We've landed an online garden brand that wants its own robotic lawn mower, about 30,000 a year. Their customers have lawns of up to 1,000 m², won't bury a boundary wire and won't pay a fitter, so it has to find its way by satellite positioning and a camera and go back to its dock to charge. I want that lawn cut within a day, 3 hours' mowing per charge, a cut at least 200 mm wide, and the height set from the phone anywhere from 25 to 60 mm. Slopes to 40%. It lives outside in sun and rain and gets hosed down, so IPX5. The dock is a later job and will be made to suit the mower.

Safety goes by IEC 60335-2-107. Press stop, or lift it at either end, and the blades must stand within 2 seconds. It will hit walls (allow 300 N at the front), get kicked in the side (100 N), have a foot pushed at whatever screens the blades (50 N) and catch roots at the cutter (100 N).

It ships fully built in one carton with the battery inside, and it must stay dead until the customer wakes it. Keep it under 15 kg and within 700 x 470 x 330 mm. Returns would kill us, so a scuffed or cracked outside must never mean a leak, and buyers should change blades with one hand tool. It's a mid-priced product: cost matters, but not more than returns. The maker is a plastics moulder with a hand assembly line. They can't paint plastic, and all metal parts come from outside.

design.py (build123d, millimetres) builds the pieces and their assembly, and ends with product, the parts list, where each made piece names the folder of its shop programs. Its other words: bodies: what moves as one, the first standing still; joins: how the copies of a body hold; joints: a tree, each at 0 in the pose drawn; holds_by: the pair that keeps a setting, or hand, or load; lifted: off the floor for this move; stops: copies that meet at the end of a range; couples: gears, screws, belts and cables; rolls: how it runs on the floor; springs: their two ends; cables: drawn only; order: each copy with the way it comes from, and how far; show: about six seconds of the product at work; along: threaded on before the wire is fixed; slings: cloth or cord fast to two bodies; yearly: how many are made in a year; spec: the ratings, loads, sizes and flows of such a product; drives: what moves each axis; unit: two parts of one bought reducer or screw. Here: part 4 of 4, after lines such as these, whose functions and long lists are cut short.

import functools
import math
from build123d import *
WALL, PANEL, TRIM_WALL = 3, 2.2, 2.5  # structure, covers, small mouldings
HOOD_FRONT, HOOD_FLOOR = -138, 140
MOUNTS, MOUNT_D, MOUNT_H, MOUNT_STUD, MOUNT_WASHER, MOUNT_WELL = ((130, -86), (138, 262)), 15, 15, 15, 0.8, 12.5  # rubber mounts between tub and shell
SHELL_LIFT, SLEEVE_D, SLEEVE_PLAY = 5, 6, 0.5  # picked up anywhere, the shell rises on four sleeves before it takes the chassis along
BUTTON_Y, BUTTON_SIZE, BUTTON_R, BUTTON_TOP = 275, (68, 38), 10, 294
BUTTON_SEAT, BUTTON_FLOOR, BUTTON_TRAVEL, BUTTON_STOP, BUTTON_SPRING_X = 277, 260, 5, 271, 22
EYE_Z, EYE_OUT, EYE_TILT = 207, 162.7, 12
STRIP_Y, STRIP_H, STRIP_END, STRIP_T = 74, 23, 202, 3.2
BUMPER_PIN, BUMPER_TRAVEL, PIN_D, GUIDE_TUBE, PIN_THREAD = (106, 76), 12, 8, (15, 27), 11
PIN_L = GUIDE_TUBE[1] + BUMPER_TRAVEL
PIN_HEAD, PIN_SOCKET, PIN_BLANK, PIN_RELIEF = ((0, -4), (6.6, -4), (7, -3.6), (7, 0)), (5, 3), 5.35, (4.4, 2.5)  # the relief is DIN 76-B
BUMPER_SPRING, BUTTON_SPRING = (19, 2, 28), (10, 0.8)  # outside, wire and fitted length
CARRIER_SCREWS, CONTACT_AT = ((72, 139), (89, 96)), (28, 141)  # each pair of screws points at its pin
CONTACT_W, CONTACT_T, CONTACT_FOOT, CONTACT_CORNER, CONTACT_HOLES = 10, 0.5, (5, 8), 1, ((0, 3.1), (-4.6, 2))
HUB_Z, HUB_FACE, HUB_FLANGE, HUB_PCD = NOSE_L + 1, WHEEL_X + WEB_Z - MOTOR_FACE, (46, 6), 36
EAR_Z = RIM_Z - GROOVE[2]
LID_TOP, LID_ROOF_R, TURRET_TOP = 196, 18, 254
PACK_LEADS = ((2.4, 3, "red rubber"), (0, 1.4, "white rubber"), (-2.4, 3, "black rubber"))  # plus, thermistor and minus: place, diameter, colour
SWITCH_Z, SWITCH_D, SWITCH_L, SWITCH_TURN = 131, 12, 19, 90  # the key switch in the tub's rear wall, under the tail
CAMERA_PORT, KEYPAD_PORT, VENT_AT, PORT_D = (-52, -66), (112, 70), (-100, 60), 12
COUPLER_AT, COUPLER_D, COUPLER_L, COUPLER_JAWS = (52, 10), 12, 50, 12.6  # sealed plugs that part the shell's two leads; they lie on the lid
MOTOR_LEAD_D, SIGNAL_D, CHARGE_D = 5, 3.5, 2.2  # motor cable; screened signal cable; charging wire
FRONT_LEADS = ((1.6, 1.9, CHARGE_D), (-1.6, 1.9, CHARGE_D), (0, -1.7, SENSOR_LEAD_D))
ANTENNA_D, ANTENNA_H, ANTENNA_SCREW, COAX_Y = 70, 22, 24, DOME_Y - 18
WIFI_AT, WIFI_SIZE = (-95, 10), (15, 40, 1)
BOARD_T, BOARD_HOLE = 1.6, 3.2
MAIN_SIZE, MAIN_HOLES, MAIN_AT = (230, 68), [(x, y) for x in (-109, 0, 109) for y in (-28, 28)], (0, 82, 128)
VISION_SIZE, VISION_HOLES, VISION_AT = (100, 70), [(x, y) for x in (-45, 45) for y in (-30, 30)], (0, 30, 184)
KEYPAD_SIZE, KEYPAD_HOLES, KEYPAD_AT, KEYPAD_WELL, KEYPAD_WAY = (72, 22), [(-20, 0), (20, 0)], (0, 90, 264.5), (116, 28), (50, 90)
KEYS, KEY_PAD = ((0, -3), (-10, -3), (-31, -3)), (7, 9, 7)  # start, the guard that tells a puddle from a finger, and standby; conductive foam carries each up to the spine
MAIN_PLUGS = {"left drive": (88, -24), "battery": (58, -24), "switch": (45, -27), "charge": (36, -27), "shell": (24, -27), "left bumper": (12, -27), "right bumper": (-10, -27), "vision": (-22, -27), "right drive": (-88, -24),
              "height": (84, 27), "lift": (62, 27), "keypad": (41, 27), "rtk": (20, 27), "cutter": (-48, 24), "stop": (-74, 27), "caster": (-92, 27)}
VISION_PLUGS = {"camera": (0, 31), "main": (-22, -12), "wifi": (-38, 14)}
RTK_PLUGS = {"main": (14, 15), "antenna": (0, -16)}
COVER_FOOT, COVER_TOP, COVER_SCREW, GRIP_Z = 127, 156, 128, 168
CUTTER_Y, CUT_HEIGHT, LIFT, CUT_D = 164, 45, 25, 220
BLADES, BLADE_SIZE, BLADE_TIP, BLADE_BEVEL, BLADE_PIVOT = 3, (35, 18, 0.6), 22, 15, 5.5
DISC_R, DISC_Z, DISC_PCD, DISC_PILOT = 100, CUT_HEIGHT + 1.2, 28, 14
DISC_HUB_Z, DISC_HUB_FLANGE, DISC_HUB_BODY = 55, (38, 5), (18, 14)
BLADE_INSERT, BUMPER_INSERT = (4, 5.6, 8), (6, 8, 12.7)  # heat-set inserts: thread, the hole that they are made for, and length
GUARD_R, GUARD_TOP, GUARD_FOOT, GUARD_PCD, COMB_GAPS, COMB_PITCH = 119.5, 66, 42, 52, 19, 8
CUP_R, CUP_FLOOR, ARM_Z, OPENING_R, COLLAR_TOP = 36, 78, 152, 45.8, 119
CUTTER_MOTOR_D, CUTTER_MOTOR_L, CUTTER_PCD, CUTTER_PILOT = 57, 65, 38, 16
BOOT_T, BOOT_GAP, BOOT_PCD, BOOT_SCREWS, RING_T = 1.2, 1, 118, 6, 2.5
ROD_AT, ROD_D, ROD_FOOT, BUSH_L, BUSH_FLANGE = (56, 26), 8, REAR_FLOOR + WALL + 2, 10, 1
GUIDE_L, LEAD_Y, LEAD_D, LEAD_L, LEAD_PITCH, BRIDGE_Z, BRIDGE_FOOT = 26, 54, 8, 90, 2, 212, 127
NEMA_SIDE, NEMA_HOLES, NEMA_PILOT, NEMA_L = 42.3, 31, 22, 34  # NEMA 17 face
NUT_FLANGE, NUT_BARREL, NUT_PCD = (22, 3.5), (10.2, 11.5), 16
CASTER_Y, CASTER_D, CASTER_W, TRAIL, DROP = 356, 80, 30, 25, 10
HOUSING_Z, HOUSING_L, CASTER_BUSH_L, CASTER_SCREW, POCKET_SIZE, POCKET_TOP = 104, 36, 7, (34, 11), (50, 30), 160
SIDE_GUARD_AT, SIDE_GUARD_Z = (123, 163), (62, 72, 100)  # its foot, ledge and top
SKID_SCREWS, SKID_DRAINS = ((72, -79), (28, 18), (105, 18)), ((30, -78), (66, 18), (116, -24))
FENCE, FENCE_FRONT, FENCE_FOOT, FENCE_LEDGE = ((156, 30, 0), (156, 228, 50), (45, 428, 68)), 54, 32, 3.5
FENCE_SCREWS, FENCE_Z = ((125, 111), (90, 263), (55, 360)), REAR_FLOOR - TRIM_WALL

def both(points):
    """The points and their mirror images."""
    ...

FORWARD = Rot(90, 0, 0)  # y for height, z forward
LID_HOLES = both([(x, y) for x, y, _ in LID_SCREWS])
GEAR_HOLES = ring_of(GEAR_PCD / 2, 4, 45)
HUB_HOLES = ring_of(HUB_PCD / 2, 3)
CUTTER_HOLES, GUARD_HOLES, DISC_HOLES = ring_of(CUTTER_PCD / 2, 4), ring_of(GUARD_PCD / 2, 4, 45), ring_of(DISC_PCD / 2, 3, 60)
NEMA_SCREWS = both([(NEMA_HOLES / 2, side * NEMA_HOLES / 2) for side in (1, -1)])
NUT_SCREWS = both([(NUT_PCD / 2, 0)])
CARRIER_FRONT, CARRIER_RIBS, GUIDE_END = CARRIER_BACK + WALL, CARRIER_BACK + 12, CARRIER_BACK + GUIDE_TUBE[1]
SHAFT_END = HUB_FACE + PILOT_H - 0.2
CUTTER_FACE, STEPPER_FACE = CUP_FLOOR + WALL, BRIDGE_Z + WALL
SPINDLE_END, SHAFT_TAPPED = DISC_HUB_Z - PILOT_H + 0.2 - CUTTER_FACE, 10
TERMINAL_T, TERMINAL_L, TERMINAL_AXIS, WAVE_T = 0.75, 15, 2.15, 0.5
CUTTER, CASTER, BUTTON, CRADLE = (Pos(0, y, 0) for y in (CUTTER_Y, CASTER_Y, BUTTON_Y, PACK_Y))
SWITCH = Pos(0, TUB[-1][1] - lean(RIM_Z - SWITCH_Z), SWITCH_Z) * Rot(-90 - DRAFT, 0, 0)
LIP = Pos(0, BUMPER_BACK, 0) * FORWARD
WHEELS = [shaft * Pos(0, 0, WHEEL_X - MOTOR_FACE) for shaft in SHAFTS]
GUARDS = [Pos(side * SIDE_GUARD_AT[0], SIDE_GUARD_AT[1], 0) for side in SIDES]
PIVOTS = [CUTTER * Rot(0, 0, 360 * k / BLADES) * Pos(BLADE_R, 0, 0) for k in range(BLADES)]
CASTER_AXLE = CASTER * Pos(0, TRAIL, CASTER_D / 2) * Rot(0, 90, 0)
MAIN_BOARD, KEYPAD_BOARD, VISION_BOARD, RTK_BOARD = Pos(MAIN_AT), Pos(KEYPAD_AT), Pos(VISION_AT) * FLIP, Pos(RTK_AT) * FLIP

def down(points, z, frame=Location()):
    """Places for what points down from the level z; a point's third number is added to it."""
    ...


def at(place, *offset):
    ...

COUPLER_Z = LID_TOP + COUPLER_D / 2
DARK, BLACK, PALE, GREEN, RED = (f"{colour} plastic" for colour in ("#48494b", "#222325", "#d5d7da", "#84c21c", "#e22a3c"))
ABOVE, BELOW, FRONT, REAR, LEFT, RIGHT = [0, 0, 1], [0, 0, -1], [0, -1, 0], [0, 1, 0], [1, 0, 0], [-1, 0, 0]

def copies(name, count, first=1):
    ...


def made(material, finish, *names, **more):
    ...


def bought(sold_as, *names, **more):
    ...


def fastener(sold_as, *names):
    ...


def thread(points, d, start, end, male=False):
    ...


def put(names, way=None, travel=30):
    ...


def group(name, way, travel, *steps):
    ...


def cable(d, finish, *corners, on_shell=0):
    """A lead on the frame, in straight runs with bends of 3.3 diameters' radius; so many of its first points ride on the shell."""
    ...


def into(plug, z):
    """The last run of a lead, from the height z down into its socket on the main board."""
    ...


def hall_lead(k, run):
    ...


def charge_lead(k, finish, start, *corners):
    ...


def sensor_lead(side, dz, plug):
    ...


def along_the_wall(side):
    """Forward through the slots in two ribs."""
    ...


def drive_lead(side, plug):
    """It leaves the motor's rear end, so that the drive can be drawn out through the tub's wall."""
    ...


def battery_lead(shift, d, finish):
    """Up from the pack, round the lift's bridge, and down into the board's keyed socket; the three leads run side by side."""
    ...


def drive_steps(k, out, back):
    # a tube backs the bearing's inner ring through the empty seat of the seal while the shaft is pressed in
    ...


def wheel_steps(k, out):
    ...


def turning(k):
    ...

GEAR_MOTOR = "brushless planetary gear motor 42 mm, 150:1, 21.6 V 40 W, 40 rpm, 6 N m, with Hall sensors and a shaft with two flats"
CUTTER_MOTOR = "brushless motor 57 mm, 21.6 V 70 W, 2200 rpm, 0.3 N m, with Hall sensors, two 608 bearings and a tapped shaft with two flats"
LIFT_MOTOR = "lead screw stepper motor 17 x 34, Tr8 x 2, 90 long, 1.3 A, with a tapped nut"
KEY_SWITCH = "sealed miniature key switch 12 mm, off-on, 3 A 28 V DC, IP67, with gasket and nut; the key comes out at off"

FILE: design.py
EYE_WAY = [0, -round(math.cos(math.radians(EYE_TILT)), 3), -round(math.sin(math.radians(EYE_TILT)), 3)]
TERMINALS = [at(place, TERMINAL_L - 5, 0, TERMINAL_AXIS) for place in down(both([CONTACT_AT]), CARRIER_FRONT + CONTACT_T, FORWARD)]
CUTTER_PLUG = into("cutter", GRIP_Z + PANEL + 1)
ON_THE_SHELL = {"Shell": 1, "Shell magnet": 2, "Left panel": 1, "Right panel": 1, "Panel screw": 8, "Spine cover": 1, "Spine screw": 8, "Keypad board": 1, "Keypad screw": 2, "Key pad": len(KEYS),
                "Slot liner": 1, "Liner screw": 2, "Camera hood": 1, "Hood screw": 2, "Camera face": 1, "Face screw": 2, "Camera module": 1, "Camera screw": 2,
                "Camera window": 1, "Camera bezel": 1, "Lamp lens": 1}

product = {
    "name": "Robotic lawn mower",
    "yearly": 30000,
    "pieces": {
        **made("ASA", DARK, "Shell", "Spine cover", "Camera hood", "Wheel cap", "Bumper"),
        **made("ASA", PALE, "Left panel", "Right panel", "Wheel trim"),
        **made("ASA", RED, "Stop button"),
        **made("ASA", GREEN, "Camera bezel"),
        **made("PC-ABS", DARK, "Slot liner"),
        **made("PC-ABS", BLACK, "Camera face", "Lid"),
        **made("PC", "clear", "Camera window", "Lamp lens"),
        **made("PP", BLACK, "Left guard", "Right guard", "Blade fence", "Skid plate"),
        **made("PP", GREEN, "Left guard trim", "Right guard trim"),
        **made("TPE", "#333436 plastic", "Bumper strip"),
        **made("TPU", GREEN, "Tread"),
        **made("PP-GF30", BLACK, "Tub", "Wheel", "Battery strap", "Lift bridge", "Boot ring", "Cutter guard", "Cutting disc"),
        **made("PC-ABS V0", BLACK, "Board cover"),
        **made("aluminium 6063-T6", "aluminium", "Heat plate"),
        **made("silicone", "#9db7c9 plastic", "Thermal pad"),
        **made("PA6-GF30", BLACK, "Motor mount", "Motor cup", "Front carrier"),
        **made("zinc", "black paint", "Caster housing", "Caster fork"),
        **made("PA6", BLACK, "Caster wheel"),
        **made("rubber EPDM", "black rubber", "Boot"),
        **made("foam", "black foam", "Battery pad"),  # closed-cell EPDM
        **made("sintered stainless steel", "stainless steel", "Wheel hub", threads=thread(HUB_HOLES, 5, HUB_FACE, HUB_FACE - HUB_FLANGE[1])),
        **made("sintered stainless steel", "stainless steel", "Disc hub", threads=thread(DISC_HOLES, 4, 0, DISC_HUB_FLANGE[1])),
        **made("stainless steel 420", "stainless steel", "Blade"),
        **made("stainless steel 304", "stainless steel", "Guide rod", "Caster stem", "Caster axle", "Bumper spring", "Button spring"),
        **made("stainless steel 304", "stainless steel", "Bumper pin", threads=thread([(0, 0)], 6, PIN_L + PIN_THREAD, PIN_L + PIN_RELIEF[1], male=True)),
        **made("phosphor bronze", "nickel", "Charging contact", flexible=True),
        **made("FR4", "green", "Main board", "Vision board", "RTK board", "Keypad board", "Hall board"),
        **bought(GEAR_MOTOR, "Gear motor", material="steel", finish="zinc steel", grams=950, threads=thread(GEAR_HOLES, 3, 0, -6)),
        **bought(GEAR_MOTOR, "Gear motor shaft", material="stainless steel 420", finish="steel", grams=45, threads=thread([(0, 0)], 5, SHAFT_END, SHAFT_END - SHAFT_TAPPED)),
        **bought(CUTTER_MOTOR, "Cutter motor", material="steel", finish="black paint", grams=720, threads=thread(CUTTER_HOLES, 4, 0, 7)),
        **bought(CUTTER_MOTOR, "Cutter spindle", material="stainless steel 420", finish="steel", grams=20, threads=thread([(0, 0)], 4, SPINDLE_END, SPINDLE_END + SHAFT_TAPPED)),
        **bought(LIFT_MOTOR, "Lift motor", material="laminated steel", finish="black paint", grams=214, threads=thread(NEMA_SCREWS, 3, 0, 4.5)),
        **bought(LIFT_MOTOR, "Lead screw", material="stainless steel 304", finish="steel", grams=35),
        **bought(LIFT_MOTOR, "Lead nut", material="brass", finish="brass", grams=14, threads=thread(NUT_SCREWS, 3, 0, NUT_FLANGE[1])),
        **bought("lithium-ion pack 21.6 V 10 Ah, 6S2P of 21700 cells, with protection board, thermistor and leads with a keyed plug", "Battery pack", material="lithium-ion cells", finish="#2f6fb5 plastic", grams=1100),
        **bought(KEY_SWITCH, "Main switch", material="zinc", finish="chrome", grams=10, threads=thread([(0, 0)], SWITCH_D, -12, 0, male=True)),
        **bought(KEY_SWITCH, "Switch key", material="brass", finish="nickel", grams=7),
        **bought(KEY_SWITCH, "Switch nut", material="brass", finish="nickel", grams=1.2, threads=thread([(0, 0)], SWITCH_D, 0, 2.5)),
        **bought("potted linear Hall sensor 24 x 10 x 4, 3.3 V, IP67, with two screw holes and a moulded-in lead", "Bumper sensor", material="PBT", finish=BLACK, grams=3),
        **bought("sealed in-line plug and socket 12 x 50, 6 pins, screened for USB 2.0, keyed, IP67, moulded on their leads", "Lead coupler", material="TPE", finish=BLACK, grams=9),
        **bought("self-adhesive conductive foam pad 7 x 9 x 7", "Key pad", material="foam", finish="grey foam", grams=0.1),
        **bought("sealed stereo and colour camera module 5 V 2.5 W, USB 2.0 with H.264 encoder, IP67, with work lamp and heat spreader", "Camera module", material="aluminium", finish="black paint", grams=70),
        **bought("vision computer module 40 x 40, 3.3 V 3 W, with Wi-Fi and heat sink", "Vision computer", material="aluminium", finish="black paint", grams=32),
        **bought("active multi-band GNSS antenna 70 x 22, 3.3 V, with coax lead, and an O-ring in its base that seals screws and lead", "GNSS antenna", material="ASA", finish=BLACK, grams=110, threads=thread(both([(ANTENNA_SCREW, 0)]), 3, 0, 5)),
        **bought("self-adhesive Wi-Fi and Bluetooth antenna 40 x 15, with coax lead", "Wi-Fi antenna", material="FR4", finish=BLACK, grams=2),
        **bought("closed-cell silicone foam cord 4.5 mm, cut and joined to a ring", "Lid seal", material="silicone foam", finish="#c8502c plastic", grams=10),
        **bought("push-in membrane vent for a 12 mm hole in a 3 mm wall, IP67", "Vent", material="TPE", finish=BLACK, grams=2),
        **bought("push-in cable seal for a 12 mm hole in a 3 mm wall, IP67", "Cable seal", material="rubber EPDM", finish="black rubber", grams=1),
        **bought("push-in cable seal for a thin lead, for a 12 mm hole in a 3 mm wall, IP67", "Sensor cable seal", material="rubber EPDM", finish="black rubber", grams=1),
        **bought("push-in cable seal for three leads, for a 12 mm hole in a 3 mm wall, IP67", "Triple cable seal", material="rubber EPDM", finish="black rubber", grams=1),
        **bought("rubber buffer mount 15 x 15 M4, two studs 15 mm", "Shell mount", material="rubber, 55 shore a", finish="black rubber", grams=9,
                 threads=thread([(0, 0)], 4, 0, -MOUNT_STUD, male=True) + thread([(0, 0)], 4, MOUNT_H, MOUNT_H + MOUNT_STUD, male=True)),
        **bought("rotary shaft seal 12 x 22 x 7, type A, nbr, stainless spring", "Drive seal", material="rubber", finish="black rubber", grams=4),
        **bought("rotary shaft seal 8 x 22 x 7, type A, nbr, stainless spring", "Spindle seal", material="rubber", finish="black rubber", grams=5),
        **bought("flanged plain bush 8 x 10 x 10, flange 15, plastic", "Guide bush", material="filled pa6 with solid lubricant", finish="dark grey plastic", grams=0.55),
        **bought("flanged plain bush 10 x 12 x 7, flange 18, plastic", "Caster bush", material="filled pa6 with solid lubricant", finish="dark grey plastic", grams=0.55),
        **bought("large washer ISO7093 M5, 15 x 1, stainless", "Hub washer", material="stainless steel 304", finish="stainless steel", grams=1.2),
        **bought("large washer ISO7093 M4, 12 x 1, stainless", "Spindle washer", material="stainless steel 304", finish="stainless steel", grams=0.8),
        **bought("spacer sleeve 4.2 x 6 x 8, stainless", "Shell mount sleeve", material="stainless steel 304", finish="stainless steel", grams=0.9),
        **bought("spacer sleeve 6.2 x 9 x 4, stainless", "Caster spacer", material="stainless steel 304", finish="stainless steel", grams=1.1),
        **bought("heat-set insert M4, 6.3 x 8, for a 5.6 hole", "Blade insert", material="brass", finish="brass", grams=1, threads=thread([(0, 0)], 4, 0, -BLADE_INSERT[2])),
        **bought("heat-set insert M6, 8.7 x 12.7, for an 8 hole", "Bumper insert", material="brass", finish="brass", grams=2.8, threads=thread([(0, 0)], 6, 0, -BUMPER_INSERT[2])),
        **bought("mower blade screw M4 x 10 with a 5.5 x 1.2 shoulder and locking patch, stainless", "Blade screw", material="stainless steel 304", finish="stainless steel", grams=2, threads=thread([(0, 0)], 4, CUT_HEIGHT - DISC_Z, CUT_HEIGHT - DISC_Z - 6, male=True)),
        **bought("insulated ring lug for an M3 screw and 1 mm2 wire", "Ring terminal", material="copper, tinned", finish="tin", grams=0.5),
        **fastener("TAPPING 4x14", "Motor mount screw", "Bridge screw", "Cutter guard screw", "Caster screw", "Carrier screw", "Lid screw", "Strap screw", "Fence screw", "Side guard screw", "Board cover screw", "Skid plate screw"),
        **fastener("TAPPING 2.9x9.5", "Main board screw", "Hall board screw", "Vision board screw", "RTK board screw", "Keypad screw", "Contact screw",
                 "Panel screw", "Spine screw", "Liner screw", "Hood screw", "Face screw", "Camera screw"),
        **fastener("TAPPING 2.9x13", "Boot ring screw", "Bumper sensor screw"),
        # screws that pass into the sealed room seal their own holes
        **fastener("ISO4762 M3x8, self-sealing with an O-ring under its head, with locking patch", "Gear motor screw"),
        **fastener("ISO7380 M4x8, self-sealing with an O-ring under its head, with locking patch", "Cutter motor screw"),
        **fastener("ISO4762 M3x6 with locking patch", "Lift motor screw", "Lead nut screw"), **fastener("ISO7380 M3x6 with locking patch", "Antenna screw"),
        **fastener("ISO7380 M4x8 with locking patch", "Disc screw"), **fastener("ISO7380 M4x10 with locking patch", "Spindle screw"),
        **fastener("ISO7380 M5x8 with locking patch", "Wheel screw"), **fastener("ISO7380 M5x10 with locking patch", "Hub screw"),
        **fastener("ISO10511 M4", "Shell mount nut"), **fastener("ISO7089 M4", "Shell mount washer"), **fastener("ISO7089 M10", "Thrust washer"), **fastener("DIN137 M3", "Contact washer"),
        **bought("BEARING 6901", "Bearing outer ring", "Bearing inner ring"), **bought("BEARING 626-2RS", "Caster bearing outer ring", "Caster bearing inner ring"), **bought("ORING 48x2.5", "Mount O-ring"),
        **fastener("DIN6799 8", "Stem clip"), **fastener("DIN6799 5", "Axle clip"),
        **bought("MAGNET 8x3", "Height magnet", "Lift magnet", "Bumper magnet", "Button magnet", "Shell magnet", material="magnet NdFeB N42", finish="nickel"),  # each with its south pole toward its sensors
    },
    "bodies": {
        "frame": ["Tub-1"],
        "left wheel": turning(1),
        "right wheel": turning(2),
        "cutter": ["Motor cup-1", "Height magnet-1", "Lead nut-1", "Cutter motor-1", "Spindle seal-1", "Cutter guard-1", *copies("Guide bush", 4),
                   *copies("Lead nut screw", 2), *copies("Cutter motor screw", 4), *copies("Cutter guard screw", 4)],
        "lead screw": ["Lead screw-1"],
        "disc": ["Cutter spindle-1", "Disc hub-1", "Spindle washer-1", "Spindle screw-1", "Cutting disc-1", *copies("Disc screw", 3), *copies("Blade insert", BLADES), *copies("Blade screw", BLADES)],
        **{f"blade {k}": [f"Blade-{k}"] for k in range(1, BLADES + 1)},
        "caster fork": ["Caster fork-1", "Caster stem-1", "Thrust washer-1", "Stem clip-1", "Lift magnet-1", "Caster axle-1", "Axle clip-1",
                        *copies("Caster bearing inner ring", 2), *copies("Caster spacer", 2)],
        "caster wheel": ["Caster wheel-1", *copies("Caster bearing outer ring", 2)],
        "bumper": ["Bumper-1", "Bumper strip-1", *copies("Bumper magnet", 2), *copies("Bumper insert", 2), *copies("Bumper pin", 2)],
        "shell": [copy for name, count in ON_THE_SHELL.items() for copy in copies(name, count)],
        "stop button": ["Stop button-1", *copies("Button magnet", 2)],
        "key": ["Switch key-1"],
    },
    "joins": [
        *([f"{a}-{k}", f"{b}-{k}", how] for k in (1, 2) for a, b, how in (
            ("Bearing outer ring", "Motor mount", "press"), ("Bearing inner ring", "Gear motor shaft", "press"), ("Drive seal", "Motor mount", "press"),
            ("Tread", "Wheel", "overmould"), ("Wheel cap", "Wheel", "snap"), ("Wheel trim", "Wheel cap", "weld"))),
        *([name, "Motor cup-1", "press"] for name in (*copies("Guide bush", 4), "Spindle seal-1")),
        *([name, "Cutting disc-1", "press"] for name in copies("Blade insert", BLADES)), *([name, "Bumper-1", "press"] for name in copies("Bumper insert", 2)),
        *([name, "Caster housing-1", "press"] for name in copies("Caster bush", 2)),
        *([name, "Caster wheel-1", "press"] for name in copies("Caster bearing outer ring", 2)),
        *([name, "Lid-1", "clamp"] for name in copies("Lead coupler", 2)),
        *([name, f"{holder}-1", "glue"] for holder, magnet in (("Stop button", "Button magnet"), ("Bumper", "Bumper magnet"), ("Shell", "Shell magnet")) for name in copies(magnet, 2)),
        *([name, "Camera face-1", "glue"] for name in ("Camera window-1", "Camera bezel-1", "Lamp lens-1")),
        *([f"{side} guard trim-1", f"{side} guard-1", "weld"] for side in ("Left", "Right")),
        ["Lift magnet-1", "Caster stem-1", "glue"], ["Height magnet-1", "Motor cup-1", "glue"],
        ["Caster stem-1", "Caster fork-1", "press"], ["Triple cable seal-1", "Tub-1", "press"], ["Bumper strip-1", "Bumper-1", "snap"], ["Vision computer-1", "Vision board-1", "solder"],
        # self-adhesive
        ["Wi-Fi antenna-1", "Lid-1", "glue"], ["Battery pad-1", "Battery pack-1", "glue"], ["Thermal pad-1", "Heat plate-1", "glue"],
        *([name, "Keypad board-1", "glue"] for name in copies("Key pad", len(KEYS))),
    ],
    "joints": [
        {"name": "left drive", "type": "hinge", "on": "frame", "moves": "left wheel", "at": at(WHEELS[0]), "axis": LEFT},
        {"name": "right drive", "type": "hinge", "on": "frame", "moves": "right wheel", "at": at(WHEELS[1]), "axis": LEFT},
        {"name": "cutting height", "type": "slide", "on": "frame", "moves": "cutter", "at": at(CUTTER, 0, ROD_AT[1], ARM_Z + GUIDE_L / 2), "axis": ABOVE, "range": [-LIFT, LIFT]},
        {"name": "lead screw", "type": "hinge", "on": "frame", "moves": "lead screw", "at": at(CUTTER, 0, LEAD_Y, STEPPER_FACE), "axis": ABOVE},
        {"name": "cutting disc", "type": "hinge", "on": "cutter", "moves": "disc", "at": at(CUTTER, 0, 0, CUTTER_FACE), "axis": ABOVE},
        *({"name": f"blade {k}", "type": "hinge", "on": "disc", "moves": f"blade {k}", "at": at(pivot, 0, 0, CUT_HEIGHT), "axis": ABOVE} for k, pivot in enumerate(PIVOTS, 1)),
        {"name": "caster", "type": "turn-slide", "on": "frame", "moves": "caster fork", "at": at(CASTER, 0, 0, HOUSING_Z), "axis": ABOVE, "range": [-DROP, 0], "lifted": True, "holds_by": "load"},
        {"name": "caster wheel", "type": "hinge", "on": "caster fork", "moves": "caster wheel", "at": at(CASTER_AXLE), "axis": LEFT},
        {"name": "bumper", "type": "slide", "on": "frame", "moves": "bumper", "at": at(FORWARD, 0, BUMPER_PIN[1], GUIDE_END), "axis": REAR, "range": [0, BUMPER_TRAVEL]},  # struck at one end, it swings as well
        {"name": "shell lift", "type": "slide", "on": "frame", "moves": "shell", "at": [0, (MOUNTS[0][1] + MOUNTS[1][1]) / 2, EAR_Z + MOUNT_H], "axis": ABOVE, "range": [0, SHELL_LIFT], "holds_by": "hand"},  # lifted at one end, it tilts
        {"name": "key", "type": "hinge", "on": "frame", "moves": "key", "at": at(SWITCH), "axis": [round(v, 4) for v in Plane(SWITCH).z_dir], "range": [0, SWITCH_TURN], "holds_by": ["Main switch-1", "Switch key-1"]},
        {"name": "stop button", "type": "slide", "on": "shell", "moves": "stop button", "at": at(BUTTON, 0, 0, BUTTON_SEAT), "axis": BELOW, "range": [0, BUTTON_TRAVEL]},
    ],
    "stops": [
        {"joint": "cutting height", "at": LIFT, "between": ["Guide bush-1", "Lift bridge-1"]}, {"joint": "cutting height", "at": -LIFT, "between": ["Guide bush-3", "Tub-1"]},
        {"joint": "caster.slide", "at": 0, "between": ["Thrust washer-1", "Caster bush-2"]}, {"joint": "caster.slide", "at": -DROP, "between": ["Stem clip-1", "Caster bush-1"]},
        {"joint": "bumper", "at": 0, "between": ["Bumper pin-1", "Front carrier-1"]}, {"joint": "bumper", "at": BUMPER_TRAVEL, "between": ["Bumper-1", "Front carrier-1"]},
        {"joint": "shell lift", "at": 0, "between": ["Shell-1", "Shell mount-1"]}, {"joint": "shell lift", "at": SHELL_LIFT, "between": ["Shell-1", "Shell mount washer-1"]},
        {"joint": "stop button", "at": 0, "between": ["Stop button-1", "Spine cover-1"]}, {"joint": "stop button", "at": BUTTON_TRAVEL, "between": ["Stop button-1", "Shell-1"]},
    ],
    "couples": [{"follows": "lead screw", "drive": "cutting height", "ratio": -360 / LEAD_PITCH, "between": ["Lead screw-1", "Lead nut-1"], "unit": True}],
    "drives": [
        *({"joint": joint, "by": [f"Gear motor-{k}", f"Gear motor shaft-{k}"], "rated": 6, "peak": 15, "speed": 240} for k, joint in enumerate(("left drive", "right drive"), 1)),
        {"joint": "cutting disc", "by": ["Cutter motor-1", "Cutter spindle-1"], "rated": 0.3, "peak": 0.45, "speed": 13200},
        {"joint": "cutting height", "by": ["Lift motor-1", "Lead screw-1"], "rated": 100, "peak": 120, "speed": 5},
    ],
    "rolls": {"along": FRONT, "wheels": [["left drive", "Tread-1"], ["right drive", "Tread-2"], ["caster wheel", "Caster wheel-1"]]},
    "slings": [["Boot-1", "frame", "cutter"]],  # a rubber boot, clamped to both, that rolls; the bushes end the travel, not the boot
    "springs": [
        *({"copy": f"Bumper spring-{k}", "from": ["frame", at(place)], "to": ["bumper", at(place, 0, 0, BUMPER_SPRING[2])]} for k, place in enumerate(down(both([BUMPER_PIN]), GUIDE_END, FORWARD), 1)),
        *({"copy": f"Button spring-{k}", "from": ["shell", at(place, 0, 0, BUTTON_FLOOR)], "to": ["stop button", at(place, 0, 0, BUTTON_TOP - TRIM_WALL)]}
          for k, place in enumerate(down(both([(BUTTON_SPRING_X, 0)]), 0, BUTTON), 1)),
    ],
    # Supply rails, all on the main board:
    #   PACK  21.6 V through a 20 A fuse; the dock charges it with 5 A through a fuse, a switch of two MOSFETs and a shunt, while the controller finds the cells between 0 and 45 C and not full
    #   LOGIC from pack or dock through diodes, a fuse and the key switch, 0.6 A; with the key out, every rail below is dead
    #   VBAT  the motors' rail, behind a MOSFET that the stop circuit opens: 8 A at their rating, 18 A at their peak
    #   +5V   from a step-down converter on LOGIC, 3 A: buzzer, stop comparators, the motors' Hall sensors and, behind a load switch that is off in standby, vision board, camera and RTK board
    #   +3V3  from a regulator on +5V, 0.3 A: controller, inertial unit and Hall boards; keypad and bumper sensors, which lie outside the tub, behind resettable fuses
    # Loads and inputs, each with its cable:
    #   left and right gear motor, 5 A peak: a three-phase driver each, with six MOSFETs and a shunt; cables 1 and 2 carry phases and Hall signals
    #   cutter motor, 6.4 A peak: the third driver and its bridge; cable 3, with a loop for the lift
    #   lift motor, 1.3 A: stepper driver; cable 4
    #   pack with its thermistor: cables 5 to 7; charging contacts: cables 8 and 9
    #   Hall boards of caster, cutting height, shell and stop button, two channels each: cables 10 to 13; caster and shell tell when either end is lifted
    #   left and right bumper sensor: cables 14 and 15; key switch: cable 16
    #   either stop channel disables all drivers by itself, and latches until Start is pressed; the three bridges short their motors, the disc stands within a second, and VBAT is then cut
    #   camera and lamp: vision board by USB, cable 17; keypad: cable 18; a coupler parts each of the two
    #   vision and RTK board: cables 19 and 20; antennas: cables 21 and 22
    # The leads to shell and lid have slack, so that each lifts by 100 mm before it is unplugged.
    "cables": [
        drive_lead(1, "left drive"), drive_lead(-1, "right drive"),
        {"d": MOTOR_LEAD_D, "finish": "black rubber", "through": [["cutter", at(CUTTER, 0, -8, CUTTER_FACE + CUTTER_MOTOR_L), ABOVE], ["frame", [-26, 142, 210], [-0.6, -0.8, 0]],
                                                                  ["frame", CUTTER_PLUG[0], BELOW], ["frame", CUTTER_PLUG[1], BELOW]]},
        cable(SIGNAL_D, "grey rubber", at(CUTTER, 0, LEAD_Y - NEMA_SIDE / 2, STEPPER_FACE + NEMA_L - 5), at(CUTTER, 0, 8, STEPPER_FACE + NEMA_L - 5), (62, 150, 210), *into("lift", 165)),
        *(battery_lead(*lead) for lead in PACK_LEADS),
        charge_lead(0, "red rubber", -134, (50, *TERMINALS[0][1:]), (66, -132, 140)),
        charge_lead(1, "black rubber", -128, (2, *TERMINALS[1][1:]), (14, -126, 141), (48, -126, 138), (62, -127, 131)),
        cable(SIGNAL_D, "grey rubber", *hall_lead(0, 8), (-24, 326, 176), (-60, 320, 176), (-82, 312, 160), *along_the_wall(-1), (-118, 109, 165), *into("caster", 165)),
        cable(SIGNAL_D, "grey rubber", *hall_lead(1, 40), (76, 140, 195), *into("height", 168)),
        cable(SIGNAL_D, "grey rubber", *hall_lead(2, 5), (0, -20, 168), (70, -20, 165), (70, 6, 162), (MAIN_PLUGS["shell"][0], 6, 162), *into("shell", 162)),
        cable(SIGNAL_D, "grey rubber", *hall_lead(3, 15), (-60, 250, 240), (-78, 215, 225), (-55, 175, 236), (-74, 130, 225), *into("stop", 190)),
        sensor_lead(1, FRONT_LEADS[2][1], "left bumper"), sensor_lead(-1, 0, "right bumper"),
        cable(SIGNAL_D, "grey rubber", at(SWITCH, SWITCH_D / 2 - 0.8, 0, 2.5 - SWITCH_L), (38, 380, SWITCH_Z + 3), (59, 352, 158), (77, 333, 160), (82, 312, 160), *along_the_wall(1),
              (122, 118, 170), (108, 100, 172), *into("switch", 172)),
        cable(SIGNAL_D, "black rubber", (0, HOOD_FRONT - 1, 208), (0, -84, 208), (-26, -66, 206), (-26, -30, 199), (-26, 88, 199), *((-COUPLER_AT[0], y, COUPLER_Z) for y in (88, -29)),
              (CAMERA_PORT[0], -48, 211), (*CAMERA_PORT, 211), (*CAMERA_PORT, 179), *(at(VISION_BOARD, 0, VISION_SIZE[1] / 2 + run, BOARD_T + 2.2) for run in (16, -1)), on_shell=1),
        cable(SIGNAL_D, "grey rubber", at(KEYPAD_BOARD, KEYPAD_SIZE[0] / 2 - 1, 0, BOARD_T + 2), (*KEYPAD_WAY, KEYPAD_AT[2] + BOARD_T + 2), (*KEYPAD_WAY, 222),
              (18, 66, 199), (18, -36, 199), *((COUPLER_AT[0], y, COUPLER_Z) for y in (-36, 49)), (80, KEYPAD_PORT[1], 211), (*KEYPAD_PORT, 211),
              (*KEYPAD_PORT, 174), (KEYPAD_PORT[0] - 8, 20, 170), (130, 20, 164), (130, 84, 162), (MAIN_PLUGS["keypad"][0], 84, 162), *into("keypad", 162), on_shell=3),
        cable(SIGNAL_D, "grey rubber", *(at(VISION_BOARD, *VISION_PLUGS["main"], z) for z in (BOARD_T + 4, 28)), (-22, -14, 156), (-48, -14, 156), (-48, 55, 156), *into("vision", 156)),
        cable(SIGNAL_D, "grey rubber", *(at(RTK_BOARD, *RTK_PLUGS["main"], z) for z in (BOARD_T + 4, 66)), (14, 72, 176), (-24, 72, 170), (-24, 109, 160), *into("rtk", 160)),
        cable(1.4, "black rubber", (0, COAX_Y, TURRET_TOP), (0, COAX_Y, 230), *(at(RTK_BOARD, *RTK_PLUGS["antenna"], z) for z in (12, BOARD_T + 1))),
        cable(1.2, "black rubber", (*WIFI_AT, LID_TOP - WALL - WIFI_SIZE[2]), (*WIFI_AT, 174), *(at(VISION_BOARD, *VISION_PLUGS["wifi"], z) for z in (10, BOARD_T + 1))),
    ],
    "order": [
        put("Tub-1"), *drive_steps(1, LEFT, RIGHT), *drive_steps(2, RIGHT, LEFT),
        *group("lift", ABOVE, 150,
               put("Motor cup-1"), put(copies("Guide bush", 2), ABOVE), put(copies("Guide bush", 2, 3), BELOW), put("Height magnet-1", ABOVE), put("Spindle seal-1", BELOW),
               put(["Cutter motor-1", "Cutter spindle-1"], ABOVE, 140), put(copies("Cutter motor screw", 4), BELOW), put(copies("Guide rod", 2), ABOVE, 80),
               put("Lift bridge-1", ABOVE, 100), put("Hall board-2", ABOVE), put(copies("Hall board screw", 2, 3), ABOVE),
               put(["Lift motor-1", "Lead screw-1", "Lead nut-1"], ABOVE, 110), put(copies("Lift motor screw", 4)) | {"path": [[0, 0, -16], [0, 60, 0]]}, put(copies("Lead nut screw", 2), BELOW)),
        put(copies("Bridge screw", 4), ABOVE),
        put("Boot-1", BELOW, 70), put("Boot ring-1", BELOW, 70), put(copies("Boot ring screw", BOOT_SCREWS), BELOW),
        put("Hall board-1", ABOVE), put(copies("Hall board screw", 2), ABOVE),
        put("Heat plate-1", ABOVE, 60), put("Thermal pad-1", ABOVE, 60), put("Main board-1", ABOVE, 60), put(copies("Main board screw", len(MAIN_HOLES)), ABOVE),
        put("Board cover-1", ABOVE, 60), put(copies("Board cover screw", 2), ABOVE),
        put(["Main switch-1", "Switch key-1"], [round(v, 4) for v in Plane(SWITCH).z_dir], 25), put("Switch nut-1") | {"path": [[round(-16.5 * v, 3) for v in Plane(SWITCH).z_dir], [0, 0, 50]]},
        *group("battery", ABOVE, 70, put("Battery pack-1"), put("Battery pad-1", ABOVE)), put("Battery strap-1", ABOVE, 60), put(copies("Strap screw", 2), ABOVE, 60),
        put(["Triple cable seal-1", "Sensor cable seal-1"], FRONT),
        *group("carrier", FRONT, 40,
               put("Front carrier-1"), put(copies("Bumper sensor", 2), FRONT), put(copies("Bumper sensor screw", 4), FRONT),
               put(copies("Charging contact", 2), FRONT), put(copies("Ring terminal", 2), FRONT), put(copies("Contact washer", 2), FRONT), put(copies("Contact screw", 2), FRONT)),
        put(copies("Carrier screw", 4), FRONT), put(copies("Bumper spring", 2), FRONT),

        *group("bumper", FRONT, 70, put("Bumper-1"), put(copies("Bumper insert", 2), REAR), put(copies("Bumper magnet", 2), REAR), put("Bumper strip-1", FRONT, 60)),
        put(copies("Bumper pin", 2), REAR, 65),
        put("Lid seal-1", ABOVE, 110),
        *group("lid", ABOVE, 110,
               put("Lid-1"), put(copies("Cable seal", 2), ABOVE), put("Vent-1", ABOVE), put("Wi-Fi antenna-1", BELOW, 50), put("GNSS antenna-1", ABOVE), put(copies("Antenna screw", 2), BELOW),
               *group("vision", BELOW, 60, put("Vision board-1"), put("Vision computer-1", BELOW)), put(["RTK board-1", *copies("Hall board", 2, 3)], BELOW, 100), put([*copies("Vision board screw", 4), *copies("RTK board screw", 4), *copies("Hall board screw", 4, 5)], BELOW)),
        put(copies("Lid screw", len(LID_HOLES)), ABOVE), put(copies("Lead coupler", 2), ABOVE),
        *group("shell", ABOVE, 220,
               put("Shell-1"), put("Slot liner-1", BELOW, 70), put(copies("Liner screw", 2), BELOW), put(copies("Shell magnet", 2), BELOW), put(copies("Shell mount", 4), BELOW, 100),
               put(copies("Shell mount sleeve", 4), ABOVE, 100), put(copies("Shell mount washer", 4), ABOVE, 100), put(copies("Shell mount nut", 4), ABOVE, 100),
               put("Keypad board-1", ABOVE), put(copies("Keypad screw", 2), ABOVE), put(copies("Key pad", len(KEYS)), ABOVE),
               put(copies("Button spring", 2), ABOVE, 40), *group("button", ABOVE, 45, put("Stop button-1"), put(copies("Button magnet", 2), BELOW)),
               *group("pod", ABOVE, 120, put("Camera hood-1"),
                      *group("camera", FRONT, 30, put("Camera face-1"), put("Lamp lens-1", REAR), put("Camera window-1", EYE_WAY), put("Camera bezel-1", EYE_WAY),
                             put("Camera module-1", REAR), put(copies("Camera screw", 2), REAR)),
                      put(copies("Face screw", 2), REAR, 15)),
               put(copies("Hood screw", 2), BELOW),
               put("Spine cover-1", ABOVE, 120), put(copies("Spine screw", 8), BELOW), put(["Left panel-1", "Right panel-1"], ABOVE, 130), put(copies("Panel screw", 8), BELOW)),
        put(copies("Shell mount washer", 4, 5), BELOW, 110), put(copies("Shell mount nut", 4, 5), BELOW, 110),
        put("Skid plate-1", BELOW, 60), put(copies("Skid plate screw", 2 * len(SKID_SCREWS)), BELOW),
        put("Blade fence-1", BELOW, 100), put(copies("Fence screw", 2 * len(FENCE_SCREWS)), BELOW, 90),
        *group("caster", BELOW, 140,
               put("Caster fork-1"), put("Caster stem-1", ABOVE), put("Lift magnet-1", ABOVE),
               *group("caster wheel", BELOW, 60, put("Caster wheel-1"), *(put([f"Caster bearing outer ring-{k}", f"Caster bearing inner ring-{k}"], way) for k, way in ((1, LEFT), (2, RIGHT))),
                      put("Caster spacer-1", LEFT), put("Caster spacer-2", RIGHT)),
               put("Caster axle-1", LEFT, 60), put("Axle clip-1", ABOVE, 12), put("Thrust washer-1", ABOVE, 70),
               *group("caster housing", ABOVE, 70, put("Caster housing-1"), put("Caster bush-1", ABOVE), put("Caster bush-2", BELOW)), put("Stem clip-1", RIGHT, 20)),
        put(copies("Caster screw", 4), BELOW),
        put("Disc hub-1", BELOW), put("Spindle washer-1", BELOW), put("Spindle screw-1", BELOW), put("Cutter guard-1", BELOW, 50), put(copies("Cutter guard screw", 4), BELOW),
        *group("disc", BELOW, 40, put("Cutting disc-1"), put(copies("Blade insert", BLADES), BELOW), put(copies("Blade", BLADES), BELOW), put(copies("Blade screw", BLADES), BELOW)),
        put(copies("Disc screw", 3), BELOW),
        *(step for side, way in (("Left", LEFT), ("Right", RIGHT)) for step in group(f"{side.lower()} guard", way, 100, put(f"{side} guard-1"), put(f"{side} guard trim-1", ABOVE, 50))),
        put(copies("Side guard screw", 4), BELOW, 60), *wheel_steps(1, LEFT), *wheel_steps(2, RIGHT),
    ],
    "show": [
        {"move": {"cutting height": -10, "cutting disc": 1440}, "seconds": 2},
        {"move": {"roll": 700, "cutting height": -LIFT, "cutting disc": 5760}, "seconds": 3, "steady": True},
        {"move": {"bumper": BUMPER_TRAVEL}, "seconds": 0.2},
        {"move": {"roll": 500, "bumper": 0, "cutting disc": 6840}, "seconds": 0.8},
        {"move": {"stop button": BUTTON_TRAVEL}, "seconds": 0.2},
        {"move": {"stop button": 0}, "seconds": 0.2},
    ],
    "spec": {
        "grams": 13000,
        "volts": 21.6, "watts": 63, "run_hours": 3, "ip": "X5",
        "mates": [["Lift bridge-1", "NEMA 17"]],
        # a wall at full speed, a kick on a side guard, a foot against the fence, and a root at the comb
        "loads": [{"on": "Bumper-1", "newtons": 300, "way": REAR, "at": at(LIP, 0, STRIP_Y, 96)},
                  {"on": "Left guard-1", "newtons": 100, "way": RIGHT, "at": at(GUARDS[0], 76, 0, SIDE_GUARD_Z[1])},
                  {"on": "Blade fence-1", "newtons": 50, "way": RIGHT, "at": [(FENCE[1][0] + FENCE[2][0]) / 2, (FENCE[1][1] + FENCE[2][1]) / 2, FENCE_FOOT + 10]},
                  {"on": "Cutter guard-1", "newtons": 100, "way": REAR, "at": at(CUTTER, 0, -GUARD_R, CUT_HEIGHT + 5)}],
    },
}
